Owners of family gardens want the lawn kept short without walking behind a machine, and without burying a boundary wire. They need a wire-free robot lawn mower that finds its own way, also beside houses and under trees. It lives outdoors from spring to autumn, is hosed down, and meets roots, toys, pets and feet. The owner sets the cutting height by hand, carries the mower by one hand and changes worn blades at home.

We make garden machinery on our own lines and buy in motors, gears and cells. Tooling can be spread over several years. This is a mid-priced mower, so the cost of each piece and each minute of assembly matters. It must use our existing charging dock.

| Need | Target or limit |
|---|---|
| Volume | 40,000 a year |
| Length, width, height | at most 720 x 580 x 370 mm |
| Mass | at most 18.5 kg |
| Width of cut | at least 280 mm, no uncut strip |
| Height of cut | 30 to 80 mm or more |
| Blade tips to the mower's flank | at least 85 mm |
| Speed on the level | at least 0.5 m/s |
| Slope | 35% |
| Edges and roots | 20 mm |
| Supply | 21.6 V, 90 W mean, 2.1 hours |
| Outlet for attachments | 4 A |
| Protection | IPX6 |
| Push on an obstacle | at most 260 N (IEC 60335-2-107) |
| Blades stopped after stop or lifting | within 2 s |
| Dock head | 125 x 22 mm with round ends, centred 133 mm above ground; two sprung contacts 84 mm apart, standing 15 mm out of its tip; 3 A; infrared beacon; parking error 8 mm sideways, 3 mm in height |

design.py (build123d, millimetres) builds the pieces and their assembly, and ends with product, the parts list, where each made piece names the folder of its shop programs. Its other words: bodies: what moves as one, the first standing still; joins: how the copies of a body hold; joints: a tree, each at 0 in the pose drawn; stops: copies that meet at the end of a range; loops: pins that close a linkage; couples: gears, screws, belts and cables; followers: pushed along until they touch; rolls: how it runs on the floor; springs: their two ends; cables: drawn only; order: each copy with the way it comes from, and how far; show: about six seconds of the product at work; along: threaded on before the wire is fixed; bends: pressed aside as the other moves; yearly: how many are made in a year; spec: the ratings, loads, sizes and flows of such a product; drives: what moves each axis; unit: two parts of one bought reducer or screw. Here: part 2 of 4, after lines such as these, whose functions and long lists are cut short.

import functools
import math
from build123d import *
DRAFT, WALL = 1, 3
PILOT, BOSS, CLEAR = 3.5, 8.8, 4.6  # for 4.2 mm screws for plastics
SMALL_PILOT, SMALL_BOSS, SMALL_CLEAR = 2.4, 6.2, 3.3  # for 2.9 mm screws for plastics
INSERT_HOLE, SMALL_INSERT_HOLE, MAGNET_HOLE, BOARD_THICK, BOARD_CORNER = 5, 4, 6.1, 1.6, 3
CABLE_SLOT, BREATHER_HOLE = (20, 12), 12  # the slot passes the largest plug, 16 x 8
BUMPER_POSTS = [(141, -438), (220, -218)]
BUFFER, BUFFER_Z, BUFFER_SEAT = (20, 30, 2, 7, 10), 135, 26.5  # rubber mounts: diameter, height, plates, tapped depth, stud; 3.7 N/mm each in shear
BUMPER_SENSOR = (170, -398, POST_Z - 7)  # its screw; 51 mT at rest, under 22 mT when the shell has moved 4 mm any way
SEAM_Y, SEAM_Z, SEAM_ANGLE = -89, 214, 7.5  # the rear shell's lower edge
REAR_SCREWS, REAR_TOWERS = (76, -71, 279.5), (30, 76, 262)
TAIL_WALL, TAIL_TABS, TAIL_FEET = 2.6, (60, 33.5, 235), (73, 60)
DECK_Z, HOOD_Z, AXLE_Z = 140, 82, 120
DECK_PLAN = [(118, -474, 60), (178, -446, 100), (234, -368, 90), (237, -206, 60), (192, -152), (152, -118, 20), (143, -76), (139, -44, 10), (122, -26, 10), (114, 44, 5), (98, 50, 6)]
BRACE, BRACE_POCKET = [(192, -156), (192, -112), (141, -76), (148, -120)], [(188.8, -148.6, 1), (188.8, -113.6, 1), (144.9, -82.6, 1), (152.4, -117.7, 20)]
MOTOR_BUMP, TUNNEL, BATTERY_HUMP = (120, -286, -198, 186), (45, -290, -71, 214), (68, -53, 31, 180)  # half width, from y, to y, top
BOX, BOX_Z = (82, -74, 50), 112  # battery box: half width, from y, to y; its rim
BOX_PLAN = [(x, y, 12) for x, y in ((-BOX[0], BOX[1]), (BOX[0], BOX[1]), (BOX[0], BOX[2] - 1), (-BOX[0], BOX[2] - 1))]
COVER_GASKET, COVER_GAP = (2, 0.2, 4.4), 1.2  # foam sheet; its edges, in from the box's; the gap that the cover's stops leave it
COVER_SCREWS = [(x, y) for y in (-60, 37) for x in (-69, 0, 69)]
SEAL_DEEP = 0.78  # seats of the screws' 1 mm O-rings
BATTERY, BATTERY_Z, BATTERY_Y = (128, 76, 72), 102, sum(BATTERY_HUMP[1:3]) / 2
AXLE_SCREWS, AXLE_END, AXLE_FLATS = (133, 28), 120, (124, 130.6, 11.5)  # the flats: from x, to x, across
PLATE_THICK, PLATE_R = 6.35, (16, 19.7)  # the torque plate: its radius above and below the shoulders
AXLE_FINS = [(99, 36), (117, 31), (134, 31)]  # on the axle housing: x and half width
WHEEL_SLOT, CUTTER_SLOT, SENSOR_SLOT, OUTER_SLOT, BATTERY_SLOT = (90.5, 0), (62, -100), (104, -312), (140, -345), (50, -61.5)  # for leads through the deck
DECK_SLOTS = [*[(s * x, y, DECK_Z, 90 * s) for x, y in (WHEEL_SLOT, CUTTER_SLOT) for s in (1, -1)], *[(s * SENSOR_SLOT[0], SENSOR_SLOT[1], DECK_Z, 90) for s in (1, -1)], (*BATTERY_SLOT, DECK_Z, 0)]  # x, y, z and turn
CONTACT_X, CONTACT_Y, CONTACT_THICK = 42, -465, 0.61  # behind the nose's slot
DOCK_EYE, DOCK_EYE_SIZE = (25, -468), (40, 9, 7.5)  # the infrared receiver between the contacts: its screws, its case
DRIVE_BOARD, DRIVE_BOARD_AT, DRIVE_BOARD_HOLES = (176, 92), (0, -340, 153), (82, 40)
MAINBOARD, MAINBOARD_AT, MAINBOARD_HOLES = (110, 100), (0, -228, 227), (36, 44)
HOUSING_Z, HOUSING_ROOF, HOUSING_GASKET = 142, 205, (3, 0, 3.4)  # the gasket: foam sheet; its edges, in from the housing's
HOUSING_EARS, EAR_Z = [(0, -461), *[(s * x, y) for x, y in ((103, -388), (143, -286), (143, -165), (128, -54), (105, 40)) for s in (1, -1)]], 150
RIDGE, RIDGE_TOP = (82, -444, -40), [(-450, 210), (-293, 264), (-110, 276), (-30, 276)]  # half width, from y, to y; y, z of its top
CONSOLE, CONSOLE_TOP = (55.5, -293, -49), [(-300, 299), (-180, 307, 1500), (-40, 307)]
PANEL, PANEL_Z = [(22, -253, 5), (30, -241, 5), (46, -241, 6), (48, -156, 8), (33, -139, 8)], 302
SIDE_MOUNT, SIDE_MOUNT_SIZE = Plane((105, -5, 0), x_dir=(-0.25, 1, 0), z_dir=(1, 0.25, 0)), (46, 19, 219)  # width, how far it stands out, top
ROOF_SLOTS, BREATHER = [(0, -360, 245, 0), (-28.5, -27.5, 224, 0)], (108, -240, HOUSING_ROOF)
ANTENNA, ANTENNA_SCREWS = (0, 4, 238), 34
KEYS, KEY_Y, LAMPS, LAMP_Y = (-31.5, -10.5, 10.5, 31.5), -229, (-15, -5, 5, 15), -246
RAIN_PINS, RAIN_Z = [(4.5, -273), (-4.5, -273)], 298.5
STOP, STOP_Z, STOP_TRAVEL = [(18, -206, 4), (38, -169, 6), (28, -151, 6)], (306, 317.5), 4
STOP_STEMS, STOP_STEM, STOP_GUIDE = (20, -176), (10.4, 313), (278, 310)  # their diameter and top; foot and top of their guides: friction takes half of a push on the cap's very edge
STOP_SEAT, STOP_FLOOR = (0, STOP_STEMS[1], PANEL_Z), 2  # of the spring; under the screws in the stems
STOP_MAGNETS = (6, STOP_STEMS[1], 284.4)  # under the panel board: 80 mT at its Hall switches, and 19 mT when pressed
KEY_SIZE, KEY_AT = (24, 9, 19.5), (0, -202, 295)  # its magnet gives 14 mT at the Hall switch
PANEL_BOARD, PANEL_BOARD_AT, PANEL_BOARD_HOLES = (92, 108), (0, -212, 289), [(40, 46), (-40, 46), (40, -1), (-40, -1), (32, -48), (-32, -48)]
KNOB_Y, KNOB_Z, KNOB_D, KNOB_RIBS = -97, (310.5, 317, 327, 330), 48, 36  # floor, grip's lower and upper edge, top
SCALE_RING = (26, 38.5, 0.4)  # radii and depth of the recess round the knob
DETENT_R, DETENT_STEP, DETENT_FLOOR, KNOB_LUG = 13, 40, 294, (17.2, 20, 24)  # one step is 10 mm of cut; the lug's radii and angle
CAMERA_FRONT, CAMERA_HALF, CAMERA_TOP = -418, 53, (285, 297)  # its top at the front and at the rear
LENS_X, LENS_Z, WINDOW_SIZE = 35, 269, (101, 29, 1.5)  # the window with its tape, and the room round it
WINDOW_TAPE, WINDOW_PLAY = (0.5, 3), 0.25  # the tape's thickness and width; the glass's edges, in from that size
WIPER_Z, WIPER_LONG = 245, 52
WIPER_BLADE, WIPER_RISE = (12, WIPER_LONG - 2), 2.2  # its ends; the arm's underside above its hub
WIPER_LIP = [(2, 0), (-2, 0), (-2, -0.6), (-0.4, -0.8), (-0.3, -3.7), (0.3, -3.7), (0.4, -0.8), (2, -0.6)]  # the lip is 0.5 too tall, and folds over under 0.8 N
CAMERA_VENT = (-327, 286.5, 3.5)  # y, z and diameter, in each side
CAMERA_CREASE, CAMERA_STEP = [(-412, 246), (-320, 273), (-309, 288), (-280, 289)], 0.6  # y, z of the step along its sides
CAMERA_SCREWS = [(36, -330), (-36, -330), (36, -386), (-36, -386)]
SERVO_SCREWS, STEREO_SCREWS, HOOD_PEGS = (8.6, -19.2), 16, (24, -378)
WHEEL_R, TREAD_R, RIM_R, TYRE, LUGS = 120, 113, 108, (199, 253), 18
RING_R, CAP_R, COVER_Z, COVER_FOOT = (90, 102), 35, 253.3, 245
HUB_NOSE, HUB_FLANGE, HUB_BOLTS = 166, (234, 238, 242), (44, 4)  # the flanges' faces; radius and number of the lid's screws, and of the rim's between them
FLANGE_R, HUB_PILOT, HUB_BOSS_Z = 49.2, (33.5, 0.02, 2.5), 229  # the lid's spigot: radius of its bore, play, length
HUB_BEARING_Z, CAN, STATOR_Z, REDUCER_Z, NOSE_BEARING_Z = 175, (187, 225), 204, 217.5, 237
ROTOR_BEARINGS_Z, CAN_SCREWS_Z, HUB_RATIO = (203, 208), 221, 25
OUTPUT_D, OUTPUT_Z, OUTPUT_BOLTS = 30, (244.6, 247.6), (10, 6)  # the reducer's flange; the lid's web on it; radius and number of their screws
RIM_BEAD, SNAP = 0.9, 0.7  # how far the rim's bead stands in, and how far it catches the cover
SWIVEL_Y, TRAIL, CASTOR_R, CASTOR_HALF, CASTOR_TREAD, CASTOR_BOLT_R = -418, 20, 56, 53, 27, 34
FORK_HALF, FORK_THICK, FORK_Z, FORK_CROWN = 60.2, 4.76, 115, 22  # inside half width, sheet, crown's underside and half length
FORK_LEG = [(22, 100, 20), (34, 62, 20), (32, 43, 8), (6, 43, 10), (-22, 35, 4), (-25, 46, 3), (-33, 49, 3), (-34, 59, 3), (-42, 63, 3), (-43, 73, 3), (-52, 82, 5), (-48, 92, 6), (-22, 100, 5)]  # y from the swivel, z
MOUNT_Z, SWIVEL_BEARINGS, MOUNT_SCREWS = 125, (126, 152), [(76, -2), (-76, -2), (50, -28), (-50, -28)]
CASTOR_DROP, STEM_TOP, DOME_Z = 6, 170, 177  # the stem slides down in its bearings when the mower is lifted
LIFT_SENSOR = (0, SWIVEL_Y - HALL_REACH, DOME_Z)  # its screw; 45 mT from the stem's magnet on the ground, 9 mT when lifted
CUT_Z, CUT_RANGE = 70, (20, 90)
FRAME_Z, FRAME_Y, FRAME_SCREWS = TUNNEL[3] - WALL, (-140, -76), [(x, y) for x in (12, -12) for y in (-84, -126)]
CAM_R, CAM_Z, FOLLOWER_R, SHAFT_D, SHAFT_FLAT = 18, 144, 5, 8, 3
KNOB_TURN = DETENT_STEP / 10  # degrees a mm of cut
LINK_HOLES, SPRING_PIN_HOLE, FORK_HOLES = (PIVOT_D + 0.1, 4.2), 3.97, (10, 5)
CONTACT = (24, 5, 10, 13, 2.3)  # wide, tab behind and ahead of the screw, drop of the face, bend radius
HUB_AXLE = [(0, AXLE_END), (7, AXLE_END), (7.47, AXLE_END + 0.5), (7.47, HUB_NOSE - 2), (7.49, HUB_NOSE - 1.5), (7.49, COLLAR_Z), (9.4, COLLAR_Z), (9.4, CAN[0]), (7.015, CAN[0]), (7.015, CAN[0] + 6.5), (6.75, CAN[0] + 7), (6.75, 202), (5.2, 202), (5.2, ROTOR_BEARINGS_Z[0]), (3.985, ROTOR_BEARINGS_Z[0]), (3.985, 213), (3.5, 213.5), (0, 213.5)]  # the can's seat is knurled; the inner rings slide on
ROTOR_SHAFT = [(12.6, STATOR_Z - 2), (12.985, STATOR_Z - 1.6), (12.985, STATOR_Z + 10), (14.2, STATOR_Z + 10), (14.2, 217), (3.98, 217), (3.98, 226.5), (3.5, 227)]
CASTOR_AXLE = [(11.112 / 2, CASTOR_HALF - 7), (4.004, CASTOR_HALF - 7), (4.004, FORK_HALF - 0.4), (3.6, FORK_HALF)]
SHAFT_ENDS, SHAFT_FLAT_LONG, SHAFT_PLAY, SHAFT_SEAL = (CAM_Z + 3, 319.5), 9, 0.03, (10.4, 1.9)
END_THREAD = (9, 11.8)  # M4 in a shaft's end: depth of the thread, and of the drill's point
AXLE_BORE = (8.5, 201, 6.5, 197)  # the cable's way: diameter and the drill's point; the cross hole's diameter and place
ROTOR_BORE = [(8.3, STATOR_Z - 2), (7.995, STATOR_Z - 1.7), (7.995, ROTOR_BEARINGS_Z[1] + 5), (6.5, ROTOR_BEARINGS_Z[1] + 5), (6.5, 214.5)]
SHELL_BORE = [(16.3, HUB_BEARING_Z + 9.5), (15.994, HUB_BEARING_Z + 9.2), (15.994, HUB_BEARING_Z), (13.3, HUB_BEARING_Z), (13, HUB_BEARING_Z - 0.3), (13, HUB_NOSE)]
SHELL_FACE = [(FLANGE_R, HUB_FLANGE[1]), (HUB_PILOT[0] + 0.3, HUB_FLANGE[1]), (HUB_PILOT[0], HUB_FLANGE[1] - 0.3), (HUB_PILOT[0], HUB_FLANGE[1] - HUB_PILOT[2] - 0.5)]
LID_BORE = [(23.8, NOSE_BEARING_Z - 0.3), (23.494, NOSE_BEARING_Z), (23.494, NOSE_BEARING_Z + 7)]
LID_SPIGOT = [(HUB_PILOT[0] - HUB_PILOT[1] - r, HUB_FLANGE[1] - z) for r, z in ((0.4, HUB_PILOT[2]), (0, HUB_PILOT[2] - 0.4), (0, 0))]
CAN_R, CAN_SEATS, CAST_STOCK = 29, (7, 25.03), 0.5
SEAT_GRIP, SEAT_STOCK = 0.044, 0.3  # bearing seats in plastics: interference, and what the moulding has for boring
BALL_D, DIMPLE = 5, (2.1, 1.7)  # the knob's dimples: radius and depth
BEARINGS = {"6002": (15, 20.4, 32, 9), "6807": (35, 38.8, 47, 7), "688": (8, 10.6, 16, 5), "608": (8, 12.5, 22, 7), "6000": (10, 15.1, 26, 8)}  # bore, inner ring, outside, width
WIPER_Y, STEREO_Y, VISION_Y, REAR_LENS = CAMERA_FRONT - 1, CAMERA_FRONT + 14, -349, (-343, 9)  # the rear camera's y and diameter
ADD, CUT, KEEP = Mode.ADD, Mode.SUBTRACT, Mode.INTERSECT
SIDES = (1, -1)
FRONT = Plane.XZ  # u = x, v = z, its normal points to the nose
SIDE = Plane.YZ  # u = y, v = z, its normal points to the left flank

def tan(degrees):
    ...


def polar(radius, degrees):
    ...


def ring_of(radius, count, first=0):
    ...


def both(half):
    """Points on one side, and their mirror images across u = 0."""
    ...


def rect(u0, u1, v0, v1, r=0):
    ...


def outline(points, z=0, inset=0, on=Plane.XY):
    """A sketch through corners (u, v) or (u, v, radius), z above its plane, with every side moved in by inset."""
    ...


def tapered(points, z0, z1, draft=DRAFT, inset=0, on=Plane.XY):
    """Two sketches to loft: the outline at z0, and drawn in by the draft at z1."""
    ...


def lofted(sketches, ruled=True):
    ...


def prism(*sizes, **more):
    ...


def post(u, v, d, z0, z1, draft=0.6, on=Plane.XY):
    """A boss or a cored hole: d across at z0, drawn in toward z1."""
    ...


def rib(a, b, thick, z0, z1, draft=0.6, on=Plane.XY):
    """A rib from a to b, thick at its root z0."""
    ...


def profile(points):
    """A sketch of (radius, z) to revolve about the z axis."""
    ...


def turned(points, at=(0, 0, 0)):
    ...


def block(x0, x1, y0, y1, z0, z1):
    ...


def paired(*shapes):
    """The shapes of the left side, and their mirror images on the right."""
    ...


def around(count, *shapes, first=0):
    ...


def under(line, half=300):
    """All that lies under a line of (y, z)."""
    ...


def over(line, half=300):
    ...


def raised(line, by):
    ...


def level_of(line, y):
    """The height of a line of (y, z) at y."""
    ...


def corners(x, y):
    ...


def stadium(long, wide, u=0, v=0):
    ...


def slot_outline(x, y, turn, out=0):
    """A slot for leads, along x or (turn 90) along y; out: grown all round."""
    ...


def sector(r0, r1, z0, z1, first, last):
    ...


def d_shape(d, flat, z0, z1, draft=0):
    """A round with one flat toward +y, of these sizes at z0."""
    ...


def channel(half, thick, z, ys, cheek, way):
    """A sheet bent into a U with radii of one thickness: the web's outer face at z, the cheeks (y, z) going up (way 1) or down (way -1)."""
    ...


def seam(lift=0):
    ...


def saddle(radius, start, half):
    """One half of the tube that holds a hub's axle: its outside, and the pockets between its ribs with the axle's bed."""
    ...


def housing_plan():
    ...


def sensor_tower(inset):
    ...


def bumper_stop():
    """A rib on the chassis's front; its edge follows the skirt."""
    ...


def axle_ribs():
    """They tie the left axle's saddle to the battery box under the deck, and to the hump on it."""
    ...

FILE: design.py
def make_chassis():
    deck, below = both(DECK_PLAN), DECK_Z - WALL
    bumps = lambda inset: [prism(rect(-half, half, y0, y1, r), below - bool(inset), top - inset, inset=inset) for (half, y0, y1, top), r in ((MOTOR_BUMP, 38), (TUNNEL, 6), (BATTERY_HUMP, 5))]
    tube, bore = saddle(19.5, 110, 1)
    sensors = [*both([BUMPER_SENSOR]), LIFT_SENSOR]
    front_seat, seat_floor, contact_back = Vector(BUMPER_POSTS[0]), BUFFER_Z - WALL, CONTACT_Y + CONTACT[1]
    with BuildPart() as chassis:
        loft(tapered(deck, HOOD_Z, DECK_Z), ruled=True)
        fillet(chassis.edges().group_by(Axis.Z)[-1], 2)
        add([*bumps(0), post(0, SWIVEL_Y, 39.5, below, DOME_Z, DRAFT), *paired(sensor_tower(0), bumper_stop())])
        add(paired(prism(BRACE, HOOD_Z, HOOD_Z + 18, 2, 0.3), prism([(105, -42), (138, -46), (151.5, -26), (151.5, 26), (143, 40, 4), (105, 40)], AXLE_Z, AXLE_Z + WALL), tube))
        loft(tapered(deck, HOOD_Z, below, inset=WALL), ruled=True, mode=CUT)
        add([*bumps(WALL), post(0, SWIVEL_Y, 33.5, below - 1, DOME_Z - WALL, DRAFT), *paired(sensor_tower(WALL))], mode=CUT)
        add([under([(BOX[1] - 2, AXLE_Z), (70, AXLE_Z)]), prism(rect(-93, 93, -500, -440), HOOD_Z - 1, MOUNT_Z + WALL, 5)], mode=CUT)
        add(paired(prism(BRACE_POCKET, HOOD_Z, HOOD_Z + 15) - [rib(end, (195, -110), 2, HOOD_Z, HOOD_Z + 16, -0.6) for end in ((150, -123), (144, -98))]), mode=CUT)
        # under the deck: the battery box, the wall behind the cutting deck, ribs, the rubber mounts' seats, bosses
        add(prism(BOX_PLAN, below + 1, BOX_Z, 0.6) - prism(BOX_PLAN, below + 1, BOX_Z, -0.6, WALL + 0.3))
        add(paired(rib((BOX[0] - 9, BOX[1] + 1.5), (141, BOX[1] + 1.5), 2.6, below + 1, AXLE_Z), *axle_ribs()))
        add(paired(*[post(*p, BUFFER_SEAT, below + 1, seat_floor) for p in BUMPER_POSTS]))
        add(paired(*[rib(*[tuple(front_seat + Vector(polar(r, a)))[:2] for r in (12, reach)], 2, below + 1, seat_floor + 1) for a, reach in ((25, 30), (-65, 20), (205, 26))]))
        add([post(*p, 10.5, below + 1, BOX_Z) for p in COVER_SCREWS] + [post(u, SWIVEL_Y + v, BOSS, below + 1, MOUNT_Z + WALL) for u, v in MOUNT_SCREWS])
        add(paired(post(CONTACT_X, CONTACT_Y, BOSS - 0.4, below + 1, MOUNT_Z + WALL + 1.5), post(*DOCK_EYE, SMALL_BOSS, below + 1, MOUNT_Z + WALL + 1.5), rib((TAIL_FEET[0], 46.5), TAIL_FEET, 3, AXLE_Z, DECK_Z), post(*TAIL_FEET, BOSS, DECK_Z, AXLE_Z, -0.6)))
        add([prism(rect(x - 3.2, x + 3.2, y - 3.2 - 1.8 * (x == 0), y + 3.2, 2), z - 1, z - 10, 0.6) for x, y, z in sensors])  # the middle one runs into the dome's wall
        # on the deck: the gasket's groove, bosses, the ribs that take the dock's push on the contacts
        for inset in (-2.4, WALL + 0.8):
            add(prism(housing_plan(), DECK_Z - 1, DECK_Z + 3.5, 0.6, inset) - prism(housing_plan(), DECK_Z - 1, DECK_Z + 3.5, -0.6, inset + 1.6))
        board_posts = [(DRIVE_BOARD_AT[0] + u, DRIVE_BOARD_AT[1] + v, DECK_Z, DRIVE_BOARD_AT[2]) for u, v in corners(*DRIVE_BOARD_HOLES)]
        board_posts += [(MAINBOARD_AT[0] + u, MAINBOARD_AT[1] + v, TUNNEL[3], MAINBOARD_AT[2]) for u, v in corners(*MAINBOARD_HOLES)]
        loft(tapered(rect(-2.2, 2.2, MAINBOARD_AT[1] - 5, MAINBOARD_AT[1] + 5, 1), MAINBOARD_AT[2], TUNNEL[3] - 1, -0.6, 0.1), ruled=True)  # props the mainboard's middle
        add([rib((-8, y), (8, y), 2, DRIVE_BOARD_AT[2], DECK_Z - 1, -0.6) for s in SIDES for y in [DRIVE_BOARD_AT[1] + s * (DRIVE_BOARD[1] / 2 - 1)]])  # and the drive board's edges
        add([post(u, v, SMALL_BOSS, top, foot - 1, -0.6) for u, v, foot, top in board_posts] + [post(*p, BOSS, EAR_Z, DECK_Z - 1, -0.6) for p in HOUSING_EARS])
        add(paired(*[post(AXLE_SCREWS[0], s * AXLE_SCREWS[1], BOSS, AXLE_Z + 15, AXLE_Z + 1, -0.6) for s in SIDES]))
        add(paired(*[rib((CONTACT_X + s * 9, contact_back), (CONTACT_X + s * 9, contact_back + 5), 2, DECK_Z - 1, DECK_Z + 2, 0) for s in SIDES]))
        holes = [post(u, v, SMALL_PILOT, top, top - 11, 0.5) for u, v, foot, top in board_posts] + [post(*p, PILOT, EAR_Z, EAR_Z - 11.2, 0.5) for p in HOUSING_EARS]
        holes += [post(*p, INSERT_HOLE - 0.04, BOX_Z, BOX_Z + 6, 0) for p in COVER_SCREWS] + [post(*p, 4.6, BOX_Z + 6, below) for p in COVER_SCREWS]
        holes += [post(u, SWIVEL_Y + v, PILOT, MOUNT_Z + WALL, below + 1.8, 0.5) for u, v in MOUNT_SCREWS]
        holes += [prism(slot_outline(x, y, turn), below, z, 0) for x, y, z, turn in DECK_SLOTS + both([(*OUTER_SLOT, DECK_Z, 90)])] + [post(*p, 4.5, FRAME_Z, FRAME_Z + WALL, 0) for p in FRAME_SCREWS]
        holes += [post(0, KNOB_Y, SHAFT_D + 0.2, FRAME_Z, FRAME_Z + WALL, 0), post(0, KNOB_Y, SHAFT_SEAL[0], FRAME_Z, FRAME_Z + SHAFT_SEAL[1], 0)] + [post(x, y, SMALL_PILOT, z, z - 8.5, 0.5) for x, y, z in sensors]
        holes += paired(post(CONTACT_X, CONTACT_Y, SMALL_INSERT_HOLE - 0.04, DECK_Z, DECK_Z - 6, 0), post(CONTACT_X, CONTACT_Y, 3.5, DECK_Z - 6, DECK_Z - 8.5), post(*DOCK_EYE, SMALL_PILOT, DECK_Z, DECK_Z - 8.5, 0.5))
        holes += paired(bore, post(*TAIL_FEET, PILOT, DECK_Z, 127.5, 0.5), post(*TAIL_FEET, 4.6, 126, AXLE_Z, -0.6))
        holes += paired(*[post(AXLE_SCREWS[0], s * AXLE_SCREWS[1], PILOT, AXLE_Z, AXLE_Z + 13.5, 0.5) for s in SIDES])
        holes += paired(*[hole for x, y in BUMPER_POSTS for hole in (post(x, y, BUFFER[0] + 1.5, BUFFER_Z, DECK_Z, -DRAFT), post(x, y, 4.5, seat_floor, BUFFER_Z, 0), post(x - 9, y, 3, seat_floor, BUFFER_Z, 0))])  # each with a drain
        add(holes, mode=CUT)
    return chassis.part


def make_housing_gasket():
    thick, outer, inner = HOUSING_GASKET
    with BuildPart() as gasket:
        extrude(outline(housing_plan(), 0, outer), thick, dir=(0, 0, 1))
        extrude(outline(housing_plan(), 0, inner), thick, dir=(0, 0, 1), mode=CUT)
    return gasket.part


def make_cover_gasket():
    thick, outer, inner = COVER_GASKET
    with BuildPart() as gasket:
        extrude(outline(BOX_PLAN, 0, outer), thick, dir=(0, 0, 1))
        extrude(outline(BOX_PLAN, 0, inner), thick, dir=(0, 0, 1), mode=CUT)
    return gasket.part


def make_battery_cover():
    top, floor = BOX_Z - COVER_GAP, 95
    tub = lambda inset: lofted([outline(rect(-77, 77, -69, 45, 10), top - WALL + inset * 1.1, inset * 0.3), outline(rect(-68, 68, -51, 28, 4), floor + inset, inset * 0.4)])
    with BuildPart() as cover:
        loft(tapered(BOX_PLAN, top, top - WALL), ruled=True)
        add(tub(0))
        add(paired(prism(rect(60, BOX[0] - 1, -22, 22), top - WALL + 0.5, floor + 2, 35) & block(0, BOX[0] - 1, -30, 30, 90, top)))  # ears toward the axle housings
        add([rib((x, -47), (x, 24), 4.6, floor + 1, floor - 3, 14) for x in (-59, -29.5, 0, 29.5, 59)])
        add(tub(WALL), mode=CUT)
        add([post(*p, 12, BOX_Z, floor + 5, -DRAFT) & tub(0.4).fuse(block(-90, 90, -80, 60, top - WALL, BOX_Z)) for p in COVER_SCREWS])
        add([rib((x, -48), (x, 25), 2, floor + WALL - 0.5, BATTERY_Z) for x in (-44, 44)])
        side, end = BATTERY[0] / 2 + 0.1, BATTERY[1] / 2 + 0.1
        cradle = [((side, BATTERY_Y), (side + 10, BATTERY_Y)), *[((44, BATTERY_Y + s * end), (44, BATTERY_Y + s * (end + 14))) for s in SIDES]]
        add(paired(*[rib(*ends, 1.8, floor + 1, top - 2) & tub(1) for ends in cradle]))
        add([*[post(*p, 8.4, BOX_Z - 4, floor - 1, -DRAFT) for p in COVER_SCREWS], *[post(*p, 4.5, BOX_Z - 4, BOX_Z, 0) for p in COVER_SCREWS]], mode=CUT)
        add([post(*p, 8.7, BOX_Z - SEAL_DEEP, BOX_Z, 0) - post(*p, 6, BOX_Z - SEAL_DEEP, BOX_Z, 0) for p in COVER_SCREWS], mode=CUT)  # an O-ring round each screw
    return cover.part

def make_axle_housing():
    tube, bore = saddle(23, BOX[0] + 1, -1)
    with BuildPart() as cap:
        loft(tapered(rect(BOX[0] + 1.5, 146, -39, 39, 3), AXLE_Z, AXLE_Z - WALL), ruled=True)
        add(tube)
        for x, half in AXLE_FINS:
            add(rib((x, -40), (x, 40), 3.6, AXLE_Z - 1, AXLE_Z - 30) & Solid.extrude(outline(both([(half, AXLE_Z - 1), (9, AXLE_Z - 29)]), x - 5, on=SIDE), (10, 0, 0)))
        add([rib((152, s * 11), (160, s * 11), 2.6, AXLE_Z - 15, AXLE_Z - 26) for s in SIDES])  # bridges across the collar's groove
        add([bore, *[post(AXLE_SCREWS[0], s * AXLE_SCREWS[1], CLEAR, AXLE_Z - WALL, AXLE_Z, 0) for s in SIDES]], mode=CUT)
        add([post(AXLE_SCREWS[0], s * AXLE_SCREWS[1], 9, AXLE_Z - WALL, 90, -DRAFT) for s in SIDES], mode=CUT)
    return cap.part


def make_charging_contact():
    """Its tab lies on z = 0 with the screw at the origin; the face hangs down ahead of it."""
    t, (wide, back, reach, drop, r) = CONTACT_THICK, CONTACT
    with BuildPart() as contact:
        extrude(outline([(back, 0), (back, t), (-reach - t, t, r + t), (-reach - t, -drop), (-reach, -drop), (-reach, 0, r)], on=SIDE), wide / 2, both=True)
        add(post(0, 0, SMALL_CLEAR, 0, t, 0), mode=CUT)
    return contact.part


# ---------------------------------------------------------------- upper housing and controls
def mount_slide():
    """The pockets of the left side mount."""
    wide, out, top = SIDE_MOUNT_SIZE
    cells = [rect(s * 1.1, s * (wide / 2 - 3), z, z + 14, 2) for s in SIDES for z in (top - 17 - 16.3 * k for k in range(4))]
    along_x = lambda points, x0, x1, inset: lofted([outline(points, 0, d, SIDE_MOUNT).translate((x, 0, 0)) for x, d in ((x0, inset), (x1, 0))])
    return Part() + [along_x(cell, 0.5, out + 3, 0.4) for cell in cells] + along_x(rect(-wide / 2 + 2, wide / 2 - 2, EAR_Z + 1, top - 2), out + 2, 90, 0)


def housing_body(inset):
    (ridge, r0, r1), (half, c0, c1) = RIDGE, CONSOLE
    roof = [(-470, HOUSING_ROOF), (SEAM_Y + (HOUSING_ROOF - SEAM_Z) / tan(SEAM_ANGLE), HOUSING_ROOF), seam()[1]]
    with BuildPart() as body:
        add(prism(housing_plan(), HOUSING_Z if inset else EAR_Z, 260, inset=inset) & under(raised(roof, -inset)))
        if not inset:
            add(prism(housing_plan(), EAR_Z, HOUSING_Z, 0.6))
        add(prism(both([(52, r0, 20), (ridge, -385, 60), (ridge, r1, 8)]), 195, 300, 3, inset) & under(raised(RIDGE_TOP, -inset)))
        console = prism(both([(half, c0, 5), (half, c1, 22)]), 255, 315, 2.5, inset - 0.5) & under(raised(CONSOLE_TOP, -inset))
        add(console if inset else console.fillet(1.5, [e for e in console.edges() if min(v.Z for v in e.vertices()) > 290]))
    return body.part


@functools.cache
def upper_housing_blank():
    floor, (wide, out, top), (sx, sy, sz) = PANEL_Z - WALL, SIDE_MOUNT_SIZE, REAR_SCREWS
    knob_seat = CONSOLE_TOP[-1][1]
    key_socket = rect(-KEY_SIZE[0] / 2, KEY_SIZE[0] / 2, KEY_AT[1] - KEY_SIZE[1] / 2, KEY_AT[1] + KEY_SIZE[1] / 2)
    rain = rect(-15, 15, RAIN_PINS[0][1] - 8, RAIN_PINS[0][1] + 8, 3)
    panel_posts = [(PANEL_BOARD_AT[0] + u, PANEL_BOARD_AT[1] + v) for u, v in PANEL_BOARD_HOLES]
    board_top = PANEL_BOARD_AT[2] + BOARD_THICK
    towers = [(x, y, camera_top(y)) for x, y in CAMERA_SCREWS]
    hung = [prism(both(PANEL), floor, 320, -DRAFT, -1), prism(rain, RAIN_Z - WALL, 320, -DRAFT, -2), prism(key_socket, KEY_AT[2] - 2, 320, -DRAFT, -2), *paired(post(*STOP_STEMS, 16, STOP_GUIDE[0], 320, -0.6))]
    hung += [post(*p, SMALL_BOSS, board_top, 320, -0.6) for p in panel_posts] + [post(0, KNOB_Y - DETENT_R, 9.6, DETENT_FLOOR - 2, 320, -0.6), post(0, KNOB_Y, 13.5, 294, 320, -0.6)]
    hung += [prism(slot_outline(x, y, turn, 4), z - WALL, 260, -DRAFT) for x, y, z, turn in ROOF_SLOTS]
    hung += [post(x, y, 7.5, RAIN_Z - 7, 320, -0.6) for x, y in RAIN_PINS] + paired(post(sx, sy, BOSS - 0.4, sz - 15, 290, -0.6), post(*TAIL_TABS[:2], BOSS, 221, 240, -0.6), post(ANTENNA_SCREWS, ANTENNA[1], SMALL_BOSS, 222, 240, -0.6))
    with BuildPart() as room:
        add(housing_body(WALL))
        add(hung, mode=CUT)
    with BuildPart() as housing:
        add(housing_body(0))
        add([post(x, y, BOSS + 0.2, z - 2, 225, -0.6) for x, y, z in towers])
        add([prism(slot_outline(x, y, turn, 4), z, z - 10, -DRAFT) for x, y, z, turn in ROOF_SLOTS])  # level seats on the slopes
        add(paired(post(sx, sy, BOSS, sz, 205, -0.6), post(*TAIL_TABS[:2], BOSS, TAIL_TABS[2], 226, -0.6), post(ANTENNA_SCREWS, ANTENNA[1], SMALL_BOSS, ANTENNA[2], 224, -0.6)))
        add(paired(prism([(SIDE_MOUNT.from_local_coords((u, 0)).X + w, SIDE_MOUNT.from_local_coords((u, 0)).Y) for u, w in ((-wide / 2, -4), (wide / 2, -4), (wide / 2, out), (-wide / 2, out))], EAR_Z, top, 0.6)))
        for x, y in HOUSING_EARS:
            foot = outline(housing_plan(), 0, 2).outer_wire().closest_points(Vertex(x, y, 0))[0]
            way = (Vector(x, y) - foot).normalized()
            add(rib((foot.X, foot.Y), (x + 5 * way.X, y + 5 * way.Y), 13, EAR_Z, EAR_Z + WALL, 2))
            for s in SIDES:  # gussets
                side = Plane(Vector(foot.X, foot.Y, EAR_Z + 2) + way.rotate(Axis.Z, 90) * s * 5.5, way, (0, 0, 1))
                reach = (Vector(x, y) - foot).length + 4
                loft([outline(rect(0, long, -half, half), z, on=side) for long, half, z in ((reach, 0.8, 0), (1.6, 0.6, 13))], ruled=True)
        add([post(0, KNOB_Y, 19.4, knob_seat - 1, KNOB_Z[0], 2), post(0, KNOB_Y - DETENT_R, 7.8, knob_seat - 1, KNOB_Z[0] - 0.3), Pos(0, KNOB_Y) * sector(*KNOB_LUG[:2], knob_seat - 1, KNOB_Z[0] - 0.3, *knob_stop())])
        add(room.part, mode=CUT)
        dents = [prism(both(PANEL), PANEL_Z, 312, -25, 2), prism(rain, RAIN_Z, 312, -15, 1), prism(key_socket, KEY_AT[2], PANEL_Z + 1, 0, -0.1)]
        dents += [post(0, KNOB_Y - DETENT_R, 5.3, DETENT_FLOOR, 312, -0.5), post(0, KNOB_Y, SHAFT_D + 0.1, 293, 312, -0.5), post(0, KNOB_Y, SHAFT_SEAL[0], KNOB_Z[0] - SHAFT_SEAL[1], 312, 0)]
        dents += [turned(rect(*SCALE_RING[:2], knob_seat - SCALE_RING[2], knob_seat + 1), (0, KNOB_Y, 0))]
        dents += [Pos(0, KNOB_Y) * block(29, 36, -0.6, 0.6, knob_seat - 2 * SCALE_RING[2], 312).rotate(Axis.Z, -90 + DETENT_STEP * (k - 3.5)) for k in range(8)]  # the height scale
        add(dents, mode=CUT)
        add([*paired(post(*STOP_STEMS, 15.4, PANEL_Z - 1, STOP_GUIDE[1])), post(*STOP_SEAT[:2], 9.8, PANEL_Z - 1, PANEL_Z + 1.5)])
        holes = [prism(rect(x - 6.8, x + 6.8, KEY_Y - 5.8, KEY_Y + 5.8, 2.3 if k != 2 else 5.5), floor, PANEL_Z, 0) for k, x in enumerate(KEYS)] + [post(x, LAMP_Y, 2.86, floor, PANEL_Z, 0) for x in LAMPS]
        holes += [post(*p, SMALL_PILOT, board_top, board_top + 8.8, 0.5) for p in panel_posts] + [post(x, y, 3.1, RAIN_Z - 7, RAIN_Z, 0) for x, y in RAIN_PINS]
        holes += [post(x, y, PILOT, z - 2, z - 15, 0.5) for x, y, z in towers] + [post(x, y, 4.6, z - 16.5, 215, -0.6) for x, y, z in towers]
        holes += [post(*p, CLEAR, EAR_Z, EAR_Z + WALL, 0) for p in HOUSING_EARS] + [post(*BREATHER[:2], BREATHER_HOLE, HOUSING_ROOF - WALL, HOUSING_ROOF, 0)]
        holes += paired(post(*STOP_STEMS, STOP_STEM[0] + 3.2, STOP_GUIDE[0], STOP_GUIDE[0] + 1, 0), post(*STOP_STEMS, STOP_STEM[0] + 0.4, *STOP_GUIDE, 0.5))
        holes += paired(post(sx, sy, PILOT, sz, sz - 13, 0.5), post(*TAIL_TABS[:2], PILOT, TAIL_TABS[2], TAIL_TABS[2] - 12, 0.5), post(ANTENNA_SCREWS, ANTENNA[1], SMALL_PILOT, ANTENNA[2], 225, 0.5))
        holes += [hole for x, y, z, turn in ROOF_SLOTS for hole in (prism(slot_outline(x, y, turn), z - WALL, z, 0), prism(slot_outline(x, y, turn, 1.5), z - WALL, z - 14, -DRAFT))]
        add(holes, mode=CUT)
    return housing.part


def make_upper_housing():
    with BuildPart() as housing:
        add(upper_housing_blank())
        add(paired(mount_slide()), mode=CUT)
    return housing.part


def knob_range():
    return [(cut - CUT_Z) * KNOB_TURN for cut in CUT_RANGE]


def knob_stop():
    """The sector on the console that the knob's lug meets; the lug is drawn toward +y."""
    low, high = knob_range()
    return 90 + high + KNOB_LUG[2] / 2, 450 + low - KNOB_LUG[2] / 2


def make_knob_core():
    (floor, low, high, top), r, boss = KNOB_Z, KNOB_D / 2 - 3.8, SHAFT_ENDS[1] + 2.5
    bead = [(r - 2, high - 1), (r - 2.4, high - 1.6), (r - 2.4, high - 2), (r - 2.03, high - 2.37)]  # holds the cap; ramped both ways, to strip off its core
    with BuildPart() as core:
        revolve(profile([(0, floor), (r, floor), (r + 0.3, high - 1), *bead, (r - 2.2, floor + 3), (7, floor + 3), (6.8, boss), (0, boss)]), Axis.Z)
        add(sector(*KNOB_LUG[:2], CONSOLE_TOP[-1][1] + 0.3, floor + 1, 90 - KNOB_LUG[2] / 2, 90 + KNOB_LUG[2] / 2))
        add([d_shape(SHAFT_D - 0.04, SHAFT_FLAT - 0.02, SHAFT_ENDS[1], floor, -0.6), post(0, 0, 4.5, SHAFT_ENDS[1], boss, -0.6)], mode=CUT)
        add(around(9, turned([(0, floor), (DIMPLE[0], floor), (0, floor + DIMPLE[1])], (DETENT_R, 0, 0)), first=-90), mode=CUT)
    return core.part


def make_knob_grip():
    (floor, low, high, top), r = KNOB_Z, KNOB_D / 2
    with BuildPart() as grip:
        revolve(profile([(r - 3.6, low), (r - 0.6, low), (r - 0.8, high - 1), (r - 2, high), (r - 3.42, high)]), Axis.Z)
        add(around(KNOB_RIBS, prism(rect(r - 2, r, -1.4, 1.4), low, high - 1.2)))
    return grip.part


@functools.cache
def knob_cap_blank():
    (floor, low, high, top), r = KNOB_Z, KNOB_D / 2 - 3.8
    with BuildPart() as cap:
        revolve(profile([(0, top), (r - 3, top), (r + 0.2, top - 1.5), (r + 0.3, high - 1), (r - 2.04, high - 1), (r - 2.1, high - 2.7), (r - 2.7, high - 4), (r - 4, high - 4), (r - 4.1, top - 2), (0, top - 2)]), Axis.Z)
        revolve(profile(rect(r - 4.6, r - 3.8, top - 0.3, top + 1)), Axis.Z, mode=CUT)
        add(block(-1, 1, -15, -9, top - 0.5, top + 1).rotate(Axis.Z, (CUT_Z - sum(CUT_RANGE) / 2) * KNOB_TURN), mode=CUT)  # pointer
    return cap.part


def cap_groove():
    """The core's bead snaps into it; two slides form it."""
    high, r = KNOB_Z[2], KNOB_D / 2 - 3.8
    return turned([(r - 2.45, high - 1), (2 * KNOB_D, high - 1), (2 * KNOB_D, high - 6), (r - 1.5, high - 6), (r - 1.5, high - 3), (r - 2.45, high - 2.05)])


def make_knob_cap():
    with BuildPart() as cap:
        add(knob_cap_blank())
        add(cap_groove(), mode=CUT)
    return cap.part


def make_stop_button():
    (low, top), spring, wall = STOP_Z, STOP_SEAT[:2], 2.2
    cap = lambda inset: lofted([outline(both(STOP), z, inset + d) for z, d in ((low, 0), (top - 4.5 - inset / 2, 0.5), (top - inset, 3.5))])
    notch = lambda out: prism(rect(-KEY_SIZE[0] / 2 - 0.8, KEY_SIZE[0] / 2 + 0.8, -230, KEY_AT[1] + KEY_SIZE[1] / 2 + 0.8, 1), low - 1, top + 1, -DRAFT, -out)
    with BuildPart() as button:
        add(cap(0) - notch(0))
        add(cap(wall) - notch(wall), mode=CUT)
        add([*paired(post(*STOP_STEMS, SMALL_BOSS, low, top - 1, -0.5)), post(*spring, 9.6, top - 7, top - 1, -0.5)])
        add([*paired(post(*STOP_STEMS, SMALL_PILOT, low, top - wall, 0.5)), post(*spring, 6.4, top - 7, top - wall)], mode=CUT)
    return button.part


def make_stop_slider():
    """A yoke with the two stems that guide the button, and the posts of its magnets."""
    (x, y), (d, top), (mx, _, mz), foot, seat = STOP_STEMS, STOP_STEM, STOP_MAGNETS, STOP_GUIDE[0], STOP_Z[0]
    under_yoke = foot - 2.4
    with BuildPart() as slider:
        loft(tapered(stadium(2 * x + 16, 16, 0, y), under_yoke, foot), ruled=True)
        add(paired(post(x, y, d, foot, top, 0.5), post(mx, y, 9.2, foot, mz + 3)))
        add(paired(post(x, y, 6.5, under_yoke, seat - STOP_FLOOR, 0.5), post(x, y, SMALL_CLEAR, seat - STOP_FLOOR, seat, 0), post(x, y, SMALL_BOSS + 0.1, seat, top, -0.5)), mode=CUT)
        add(paired(post(mx, y, MAGNET_HOLE, mz, mz + 3, 0), post(mx, y, 5, under_yoke, mz - 2)), mode=CUT)
    return slider.part


def make_safety_key():
    """Its foot stands on z = 0."""
    wide, thick, high = KEY_SIZE
    shape = rect(-wide / 2, wide / 2, 0, high, 1.5)
    with BuildPart() as key:
        loft(tapered(shape, -thick / 2, thick / 2, on=FRONT), ruled=True)
        loft(tapered(rect(-wide / 2 + 2.5, wide / 2 - 2.5, 11.5, high - 2, 1), thick / 2, -thick / 2 + 2, on=FRONT), ruled=True, mode=CUT)  # finger grip
        add([post(0, 4.2, MAGNET_HOLE, -thick / 2, -thick / 2 + 3, 0, FRONT), post(0, 4.2, 5, -thick / 2 + 3, thick / 2 - 2, on=FRONT)], mode=CUT)
        add([prism(rect(s * 5, s * (wide / 2 - 2), 2, 7), -thick / 2, thick / 2 - 2, on=FRONT) for s in SIDES], mode=CUT)
    return key.part


def make_keypad():
    floor, foot, switch, squeeze = PANEL_Z - WALL, PANEL_BOARD_AT[2] + BOARD_THICK, 5, 0.5  # at each end of its rim, which the board presses to the panel
    mat = rect(-41.5, 41.5, LAMP_Y - 5, KEY_Y + 9.5, 3)
    keys = [rect(x - 6.5, x + 6.5, KEY_Y - 5.5, KEY_Y + 5.5, 2 if k != 2 else 5.2) for k, x in enumerate(KEYS)]
    with BuildPart() as pad:
        loft(tapered(mat, foot - squeeze, floor), ruled=True)
        add(prism(mat, floor - 0.5, floor + squeeze, 5, 0.4) - prism(mat, floor - 0.5, floor + squeeze, -5, 2))
        add([prism(key, floor, PANEL_Z + 1.5, 2) for key in keys])
        loft(tapered(mat, foot - squeeze, floor - 1.2, inset=1.5), ruled=True, mode=CUT)
        add([post(x, KEY_Y, 4, floor - 1, foot + switch + 0.2, 3) for x in KEYS])  # these press the switches
        add([post(x, LAMP_Y, 2.7, floor - 2, floor, 0) for x in LAMPS], mode=CUT)
    return pad.part


# ---------------------------------------------------------------- camera module
def camera_line(lift=0):
    slope = (CAMERA_TOP[1] - CAMERA_TOP[0]) / (CONSOLE[1] - CAMERA_FRONT)
    return [(y, CAMERA_TOP[0] + lift + (y - CAMERA_FRONT) * slope) for y in (-440, -280)]


def camera_top(y):
    return round(level_of(camera_line(), y), 1)


def camera_body(inset):
    rear = CONSOLE[1] - 0.6
    section = lambda y: outline(both([(CAMERA_HALF + (y - CAMERA_FRONT) * tan(0.6), 200), (CAMERA_HALF + (y - CAMERA_FRONT) * tan(0.6), level_of(camera_line(), y), 6)]), -y, inset, FRONT)
    with BuildPart() as body:
        loft([section(CAMERA_FRONT + inset), section(rear + inset)], ruled=True)
        if not inset:
            fillet([e for e in body.edges().group_by(Axis.Y)[0] if e.center().Z > 210], 2)
            add(prism(rect(-CAMERA_HALF - CAMERA_STEP, CAMERA_HALF + CAMERA_STEP, 202, 300), -CAMERA_FRONT, -rear, -0.6, on=FRONT) & under(CAMERA_CREASE))
        add(under([(-430 + inset, 249 + inset), (CAMERA_FRONT + inset - 1, 236 + inset), (-395 + inset, 214 + inset)]), mode=CUT)  # chin
    return body.part


def camera_slide():
    """The window for the heat sink and the holes for its towers."""
    plugs = [prism(rect(-28, 28, -380, -318, 4), 283, 300, -DRAFT), *[post(x, y, 9.6, camera_top(y) - 4, 300, -DRAFT) for x, y in CAMERA_SCREWS]]
    return (prism(rect(-44, 44, -394, -314), 283, 340, -DRAFT) & over(camera_line())) + plugs


@functools.cache
def camera_housing_blank():
    wall, face = 2.6, -CAMERA_FRONT
    bosses = [(x, WIPER_Z, face - 7.5) for x in SERVO_SCREWS] + [(s * STEREO_SCREWS, LENS_Z, face - 14) for s in SIDES]
    with BuildPart() as housing:
        add(camera_body(0))
        add(post(0, WIPER_Z, 19, face - 1, face + 0.8, 20, FRONT))
        loft(tapered(both([(17, WIPER_Z - 5), (8, WIPER_Z - 13, 2)]), face, face - 9, -DRAFT, on=FRONT), ruled=True)  # step in the chin
        add(camera_body(wall), mode=CUT)
        add(under(raised(RIDGE_TOP, 0.1)), mode=CUT)
        add([post(x, z, 4.8 if z == WIPER_Z else SMALL_BOSS, face - 2, end, on=FRONT) for x, z, end in bosses])
        add(prism(rect(-WINDOW_SIZE[0] / 2 + 2, WINDOW_SIZE[0] / 2 - 2, LENS_Z - 13, LENS_Z + 12, 4), face - 2, face - 4, 20, on=FRONT))
        holes = [prism(rect(-WINDOW_SIZE[0] / 2, WINDOW_SIZE[0] / 2, LENS_Z - WINDOW_SIZE[1] / 2, LENS_Z + WINDOW_SIZE[1] / 2, 5), face - WINDOW_SIZE[2], face + 1, 0, -0.1, FRONT)]
        holes += [prism(rect(-24, 24, LENS_Z - 6, LENS_Z + 10, 1), face - WINDOW_SIZE[2] - 0.5, face, 0, on=FRONT), post(0, WIPER_Z, 5.4, face - 4, face + 1, 0, FRONT)]
        holes += [post(s * LENS_X, LENS_Z, 16.4, face - 5, face, 0, FRONT) for s in SIDES]
        holes += [post(x, z, 1.8 if z == WIPER_Z else SMALL_PILOT, end, face - (1.2 if z == WIPER_Z else 3.5), 0.5, FRONT) for x, z, end in bosses]
        add(holes, mode=CUT)
    return housing.part


def make_camera_housing():
    with BuildPart() as housing:
        add(camera_housing_blank())
        add([camera_slide(), post(*CAMERA_VENT, -60, 60, 0, SIDE) - block(-49, 49, -400, -300, 270, 300)], mode=CUT)
    return housing.part


def window_plan():
    wide, high, _ = WINDOW_SIZE
    return rect(-wide / 2, wide / 2, -high / 2, high / 2, 5)


def make_window_tape():
    """It seals the glass, and lets the housing grow and shrink under it."""
    thick, wide = WINDOW_TAPE
    with BuildPart() as tape:
        extrude(outline(window_plan(), 0, WINDOW_PLAY), thick, dir=(0, 0, 1))
        extrude(outline(window_plan(), 0, WINDOW_PLAY + wide), thick, dir=(0, 0, 1), mode=CUT)
    return tape.part


def make_heat_sink():
    base, fin, (px, py) = 2, 5, HOOD_PEGS
    hump = lambda inset: prism(rect(-17, 17, -366, -334, 5), 284, 315, 8, inset) & under([(-375, 303 - inset), (-349 - inset / 2, 309 - inset), (-335 - inset * 1.3, 296 - inset / 3), (-330, 291 - inset)])
    fins = [rib((x, -413), (x, -372), 2.2, 285, 305, 1.5) for x in [5.5 * k for k in range(-7, 8)] if abs(abs(x) - 36) > 6 and abs(abs(x) - px) > 4] + [rib((s * x, -413), (s * x, -394 if x > 30 else -384), 2.2, 285, 305, 1.5) for x in (22, 27.5, 33, 38.5) for s in SIDES]
    gills = [rib((x, -367), (x, -356), 2.2, 285, 305.5, 1.5) for x in (-11, -5.5, 0, 5.5, 11)]
    chevrons = [rib((2.5, y), (min(2.5 + (-301 - y) * 1.4, 44), y + min(-301 - y, 29.6)), 2.2, 291, 310, 1.5) for y in (-329, -322.5, -316, -309.5)]
    chevrons += [rib((x, y), (44, y + (44 - x) / 1.4), 2.2, 291, 310, 1.5) for x, y in ((17, -325.2), (37, -317.4))]
    with BuildPart() as sink:
        add(prism(rect(-47, 47, -414, -297, 4), 283, 305, 1.5) & under(camera_line(base)))
        add([*[f & under(camera_line(base + fin)) for f in fins], *[f & under(camera_line(base + fin + 1.5)) for f in paired(*chevrons)], hump(0), *gills])
        add([*[post(x, y, 11, camera_top(y) + 2.8, 284, -1.5) for x, y in CAMERA_SCREWS], *paired(post(px, py, 10.4, camera_top(py) + base + fin - 0.5, 285, -1.5))])
        add(under(camera_line()), mode=CUT)
        add([post(x, y, 9, camera_top(y) + 1, camera_top(y) - 2, 1.5) for x, y in CAMERA_SCREWS])
        add([hump(2), post(0, REAR_LENS[0], REAR_LENS[1] + 0.2, 290, 312, -1.5)], mode=CUT)
        add([*[post(x, y, CLEAR, camera_top(y) - 2, camera_top(y) + 2.5, -2) for x, y in CAMERA_SCREWS], *[post(x, y, 8.4, camera_top(y) + 1, 312, -2) for x, y in CAMERA_SCREWS]], mode=CUT)
        add(paired(post(px, py, 6.55, camera_top(py) + 1.5, 300, -1.5)), mode=CUT)
    return sink.part


def make_camera_hood():
    wall, lift, rise, (px, py) = 1.8, 7, 1, HOOD_PEGS
    plan = both([(55.5, -417, 3), (56.5, -338, 2)])
    (y0, z0), (y1, z1) = camera_line(lift + wall)
    crown = Solid.extrude(outline(both([(43, z0 - 2.6), (34, z0 + rise)]), -y0, on=FRONT), (0, y1 - y0, z1 - z0))  # the raised middle
    with BuildPart() as hood:
        add(prism(plan, 270, 315, 2, -1) & under(camera_line(lift + wall)))
        fillet([e for e in hood.faces().sort_by(Axis.Z)[-1].edges() if abs(e.center().X) > 40], 1.4)
        add(crown & prism(plan, 270, 315, 2, -1))
        add(prism(rect(-55.3, 55.3, -430, -330), 269, 315, 1.5) & under(camera_line(lift)), mode=CUT)
        add(under([(-425, 297), (-415, 291), (-396, 276), (-369, 276), (-367, 287), (-340, 295), (-330, 298)]), mode=CUT)
        loft(tapered(both([(17, -368, 6), (26, -335)]), 285, 315, -2), ruled=True, mode=CUT)  # round the rear camera
        add(paired(post(px, py, 4, camera_top(py) + lift + 1, camera_top(py) + 2)))
    return hood.part


def make_wiper_arm():
    """On the servo's shaft at the origin; z points away from the camera."""
    z = WIPER_RISE
    with BuildPart() as arm:
        loft(tapered([(0, -3.5), (WIPER_LONG, -3.5, 2), (WIPER_LONG, 3.5, 2), (0, 3.5)], z, z + 3, 4), ruled=True)
        add([post(0, 0, 12, z, z + 4.2, 4), post(0, 0, 10, z, 0, 4), rib((10, 0), (WIPER_LONG - 2, 0), 1.6, z + 2.5, z + 4.2, 4)])
        add([d_shape(5, 2, 0, 2.6), post(0, 0, 2.3, 2.6, 4.5, 0), post(0, 0, 5, 4.5, z + 4.2, -2)], mode=CUT)
    return arm.part


def make_wiper_blade():
    with BuildPart() as blade:
        extrude(outline(WIPER_LIP, WIPER_BLADE[0], on=SIDE), WIPER_BLADE[1] - WIPER_BLADE[0], dir=(1, 0, 0))
    return blade.part


# ---------------------------------------------------------------- rear wheels; z runs outward along the axle
def make_hub_axle():
    (f0, f1, across), (bore, deep, cross, cross_z) = AXLE_FLATS, AXLE_BORE
    with BuildPart() as axle:
        revolve(profile(HUB_AXLE), Axis.Z)
        add(turned([(0, AXLE_END), (bore / 2, AXLE_END), (bore / 2, deep - bore / 2 * tan(31)), (0, deep)]), mode=CUT)
        add([block(s * across / 2, s * 9, -9, 9, f0, f1) for s in SIDES], mode=CUT)
        add(post(0, cross_z, cross, -9, 9, 0, SIDE), mode=CUT)
    return axle.part


def torque_plate_outline():
    (upper, lower), jaw = PLATE_R, AXLE_FLATS[2] / 2 + 0.05
    return both([(jaw, -7.7, 1.5), (jaw, upper - 1, 1), (14.5, 8.5, 8), (upper, 0), (lower, 0), (lower, -8.2, 19), (8.2, -lower, 19)])


def make_torque_plate():
    """A fork on the axle's flats. Its shoulders bear on the chassis with 560 N at 10 N m, and it keeps the axle from sliding."""
    with BuildPart() as plate:
        extrude(outline(torque_plate_outline()), PLATE_THICK, dir=(0, 0, 1))
    return plate.part


def make_motor_can(stock=0):
    """stock: what the casting has on its bores."""
    (z0, z1), (axle, stator), hub = CAN, CAN_SEATS, CAN[0] + 6.5
    seat = [(stator - stock + 0.25, z1), (stator - stock - 0.15, STATOR_Z + stock), (24.1, STATOR_Z + stock)] if stock else [(stator + 0.3, z1), (stator, z1 - 0.3), (stator, STATOR_Z), (24.1, STATOR_Z)]
    bore = [(axle - stock + 0.2, hub), (axle - stock - 0.15, z0)] if stock else [(axle + 0.3, hub), (axle, hub - 0.3), (axle, z0)]
    with BuildPart() as can:
        revolve(profile([(CAN_R - 0.7, z0, 2), (CAN_R, z1), *seat, (23.7, z0 + 3.5, 1), (12, z0 + 3.5, 1), (11.7, hub), *bore]), Axis.Z)
        if not stock:
            add(around(3, post(0, CAN_SCREWS_Z, 3.4, 24, 30, 0, SIDE)), mode=CUT)
    return can.part


def make_rotor_shaft():
    with BuildPart() as shaft:
        revolve(profile([(0, ROTOR_SHAFT[-1][1]), *ROTOR_SHAFT[::-1], *ROTOR_BORE, (0, ROTOR_BORE[-1][1])]), Axis.Z)
        add(block(-5, 5, SHAFT_FLAT, 5, REDUCER_Z + 1, 230), mode=CUT)
    return shaft.part


def hub_bolts(first):
    """The lid's screws (first 0), or the rim's, which lie between them (first 1)."""
    return ring_of(*HUB_BOLTS, first * 180 / HUB_BOLTS[1])


def make_hub_shell(stock=0):
    (f0, f1, _), seat, (r, _), (seal, _), (pilot, floor) = HUB_FLANGE, HUB_BEARING_Z, SHELL_BORE[1], SHELL_BORE[-1], SHELL_FACE[-1]
    cast = [(r - stock + 0.25, seat + 9.5), (r - stock - 0.2, seat + stock), (seal - stock + 0.25, seat + stock), (seal - stock - 0.2, HUB_NOSE)]
    face = [(FLANGE_R, f1 + stock), (pilot - stock + 0.1, f1 + stock)] if stock else SHELL_FACE
    bores, bolts = [(19.5, seat + 9.5), *(cast if stock else SHELL_BORE)], hub_bolts(0) + hub_bolts(1)
    with BuildPart() as shell:
        revolve(profile([(20, HUB_NOSE, 1), (20.5, 171, 2), (35.6, 179, 3), (36.6, f0, 0.8), (FLANGE_R - 0.2, f0), *face, (pilot - CAST_STOCK, floor), (31.8, 181, 2), (20, 174.8, 1), *bores]), Axis.Z)
        add(around(8, lofted([outline(rect(18, 21.5, -0.8, 0.8), HUB_NOSE + 1), outline(rect(18, 26.5, -1.2, 1.2), 174.5)])))
        add([post(*p, 9, f0 + 1, HUB_BOSS_Z, 2) for p in bolts])
        if not stock:
            add([post(*p, 4, HUB_BOSS_Z, f1, 0) for p in bolts], mode=CUT)  # M4
    return shell.part

def make_hub_lid(stock=0):
    (_, f1, f2), seat, (r, floor), (web, top), (spigot, _), (_, end) = HUB_FLANGE, NOSE_BEARING_Z, LID_BORE[-1], OUTPUT_Z, LID_SPIGOT[-1], LID_SPIGOT[0]
    bore = [(21.1, floor - stock), (r - stock - 0.15, floor - stock), (r - stock + 0.25, seat - 0.3)] if stock else [(21.05, floor), *LID_BORE[::-1]]
    output_groove = [(13.2, web), (13.25, web + 0.75), (14.65, web + 0.75), (14.7, web)]
    inside = [(0, web), *output_groove, (21, web), *bore, (26.5, seat - 0.3), (26.8, f2 - 3, 0.8), (30.6, f2 - 3, 0.8), (30.9, end)]
    face = f1 - stock
    pilot = [(spigot + stock - 0.1, end), (spigot + stock, face)] if stock else LID_SPIGOT
    groove = [(34.8 - stock / 11.5, face), (34.9, f1 + 1.15), (36.9, f1 + 1.15), (37 + stock / 11.5, face)]
    with BuildPart() as lid:
        revolve(profile([*inside, *pilot, *groove, (FLANGE_R, face), (FLANGE_R - 0.2, f2), (27.6, f2, 1), (27, top, 2), (0, top)]), Axis.Z)
        add([post(*p, CLEAR + 0.3, face, f2, 2) for p in hub_bolts(0) + hub_bolts(1)] + [post(*p, CLEAR, web, top, 2) for p in ring_of(*OUTPUT_BOLTS)], mode=CUT)
    return lid.part


def rim_r(z):
    return RIM_R - (TYRE[1] - z) * tan(0.6)


@functools.cache
def make_wheel_rim():
    """It slides over the hub from outside, and its flange lies on the lid."""
    (z0, z1), flange, inner, barrel = TYRE, HUB_FLANGE[2], RIM_R - 2.6, FLANGE_R + 0.2
    bead = [(inner, z1), (inner - RIM_BEAD, z1 - 2.6), (inner - RIM_BEAD, z1 - 3.4), (inner, z1 - 3.4 - RIM_BEAD)]  # ramped both ways, to strip off its core
    hub = [(barrel + 3.5, z0 + 1, 1), (barrel + 2.8, flange + WALL, 1), (36.5, flange + WALL), (36.6, flange), (barrel, flange)]
    with BuildPart() as rim:
        revolve(profile([(barrel + 0.6, z0 - 2), (70, z0 - 1.6), (rim_r(z0), z0), (RIM_R, z1), *bead, (inner - 0.75, z0 + 3, 1), (70, z0 + 1.4), *hub]), Axis.Z)
        add(around(12, rib((barrel + 1.6, 0), (inner + 0.9, 0), 2.4, z0 + 0.4, flange - 6) + rib((inner - 4.5, 0), (inner + 0.9, 0), 2.4, z0 + 0.4, COVER_FOOT)))
        add([post(*p, d, flange, flange + WALL, 0) for first, d in ((0, 8.4), (1, CLEAR)) for p in hub_bolts(first)], mode=CUT)  # the lid's screw heads clock it
    return rim.part


def make_tyre():
    z0, z1 = TYRE
    mid = (z0 + z1) / 2
    lug = lambda way, end: lofted([outline([(TREAD_R - 3, -w - 1), (r, -w, 0.8), (r, w, 0.8), (TREAD_R - 3, w + 1)], z) for z, r, w in ((mid, WHEEL_R, 2.8), (end - 2 * way, WHEEL_R - 0.7, 2.5), (end, WHEEL_R - 2.5, 2.4))])
    pad = lambda end: Solid.revolve(profile([(TREAD_R - 3, mid), (TREAD_R + 1, mid), (TREAD_R + 0.2, end), (TREAD_R - 3, end)]), 360 / LUGS, Axis.Z)
    with BuildPart() as tyre:
        revolve(profile([(rim_r(z0), z0), (TREAD_R - 2.4, z0), (TREAD_R - 1.45, z0 + 1), (TREAD_R, mid), (TREAD_R - 1.45, z1 - 1), (TREAD_R - 2.4, z1), (RIM_R, z1)]), Axis.Z)
        add([*around(LUGS, lug(1, z1 + 0.5), first=10), *around(LUGS, lug(-1, z0 + 2))])
        add([*around(LUGS // 2, pad(z1 - 1.6), first=10), *around(LUGS // 2, pad(z0 + 3.5))])
    return tyre.part


def make_wheel_cover():
    """Its ridge snaps behind the rim's bead, and its own bead holds the cap."""
    z, r, (r0, r1) = COVER_FOOT, RIM_R - 2.6 - RIM_BEAD + SNAP, RING_R
    seat = [(CAP_R - 1.8, 245.6), (CAP_R - 1.9, 247.4), (CAP_R + 0.35, 247.4), (CAP_R + 0.4, 249.1), (CAP_R - 0.2, 249.7), (CAP_R - 0.2, 250.3), (CAP_R + 0.4, 251)]
    face = [(39, 251), (49, 257.5, 3), (r0 - 0.2, COVER_Z + 1.6), (r0 - 0.1, COVER_Z), (r - 1, COVER_Z, 1)]
    ridge = [(r - 0.9, z + 4.7), (r, z + 3.8), (r - 0.05, z + 2.8), (r - 1.3, z)]
    with BuildPart() as cover:
        revolve(profile([*seat, *face, *ridge, (r - 2.7, z), (r - 2.85, z + 6), (r0 - 2, z + 6), (r0 - 4, z + 7.6), (50, 255), (40, 248.6), (37.6, 248.6), (37.4, 245.6)]), Axis.Z)
    return cover.part


def make_wheel_ring():
    r0, r1 = RING_R
    with BuildPart() as ring:
        revolve(profile([(r0, COVER_Z), (r1, COVER_Z), (r1 - 0.1, COVER_Z + 1.2, 0.5), (r0 + 0.1, COVER_Z + 1.7)]), Axis.Z)
    return ring.part


def make_wheel_cap():
    r = CAP_R - 0.35
    face = [(0, 252.5), (r - 4, 252), (r - 3.8, 251.6), (r - 2.8, 251.6), (r - 2.6, 252), (r - 0.05, 251.8)]
    with BuildPart() as cap:
        revolve(profile([*face, (r, 249.85), (r + 0.55, 249.3), (r + 0.5, 248.5), (r - 0.3, 247.4), (r - 1.6, 247.4), (r - 1.7, 249.9), (0, 250.3)]), Axis.Z)
        extrude(outline(both([(2, 8.5 - r), (0, 5 - r)]), 251.7), 2, dir=(0, 0, 1), mode=CUT)  # points to the notch for prying it off
        add(block(-3, 3, 1.6 - r, -r - 1, 250.6, 253), mode=CUT)
    return cap.part


# ---------------------------------------------------------------- front wheel
def bearing_seat(name, mouth, floor, stock):
    """(radius, z) of its wall: as bored, or as moulded with stock and draft."""
    r = (BEARINGS[name][2] - SEAT_GRIP) / 2 - stock
    return [(r + stock / 3, mouth), (r - stock / 3, floor)]


def make_castor_half(stock=0):
    """z runs from the wheel's middle toward its end."""
    web, seat = 21.5, CASTOR_HALF - 7
    bolts = ring_of(CASTOR_BOLT_R, 6, 30)
    with BuildPart() as half:
        revolve(profile([(47.6, 0), (50, 0), (49.7, CASTOR_TREAD), (49, 30), (43, 37), (41.2, 37), (40.9, web + 2.4), (24.6, web + 2.4), (24.2, CASTOR_HALF, 1.5), *bearing_seat("608", CASTOR_HALF, seat, stock), (8.5, seat), (8.6, seat - 2), (13.4, seat - 2), (13.6, CASTOR_HALF - 2.4), (21.8, CASTOR_HALF - 2.4), (22.3, web), (43.3, web), (43.7, 32), (47.2, 28)]), Axis.Z)
        spoke = rib((23.5, 0), (42, 0), 3, web + 2, CASTOR_HALF) & turned([(0, 20), (43, 20), (43, 36.6), (24, 52), (0, 52)])
        add([*around(6, spoke), *[post(x, y, 10.5 if k % 2 else SMALL_BOSS + 0.4, web + 1, 0) for k, (x, y) in enumerate(bolts)]])
        add([post(x, y, SMALL_PILOT + 0.1, 0, web, 0.5) for x, y in bolts[::2]] + [hole for x, y in bolts[1::2] for hole in (post(x, y, 6.2, 3, web + 3, -0.6), post(x, y, SMALL_CLEAR, 0, 3, 0))], mode=CUT)
    return half.part


def make_castor_tread():
    r, w = CASTOR_R, CASTOR_TREAD
    crown = Edge.make_three_point_arc((r, 0, 0), (r - 1.2, 0, w / 2), (r - 4.5, 0, w))
    with BuildPart() as tread:
        revolve(Face(Wire([crown, *Wire.make_polygon([(r - 4.5, 0, w), (48.6, 0, w), (48.9, 0, 0), (r, 0, 0)], close=False).edges()])), Axis.Z)  # 2.2% under the wheel's size
        groove = lofted([outline([(r - deep, 0), (r + 2, -2.2), (r + 2, 2.2)], z) for z, deep in ((0, 1), (w / 2, 2.2), (w - 3, 3.4))])
        add(around(24, groove, first=7.5), mode=CUT)
        add(tread.part.mirror(Plane.XY))
    return tread.part


def end_hole(z, way):
    """(radius, z) of a tapped hole in the face at z, from the drill's point outward."""
    thread, drilled = END_THREAD
    return [(r, z + way * depth) for r, depth in ((0, drilled), (1.65, drilled - 1), (1.65, thread), (2, thread), (2, 0))]


def make_castor_axle():
    with BuildPart() as axle:
        half = [*end_hole(FORK_HALF, -1), *CASTOR_AXLE[::-1]]
        revolve(profile([*half, *[(r, -z) for r, z in half[::-1]]]), Axis.Z)
    return axle.part


def make_castor_fork():
    """The swivel's axis is z; the toothed legs lead the wheel onto a step."""
    with BuildPart() as fork:
        add(channel(FORK_HALF, FORK_THICK, FORK_Z + FORK_THICK, (-FORK_CROWN, FORK_CROWN), FORK_LEG, -1))
        add([post(0, 0, FORK_HOLES[0], FORK_Z, FORK_Z + FORK_THICK, 0), post(TRAIL, CASTOR_R, FORK_HOLES[1], -70, 70, 0, SIDE)], mode=CUT)
    return fork.part
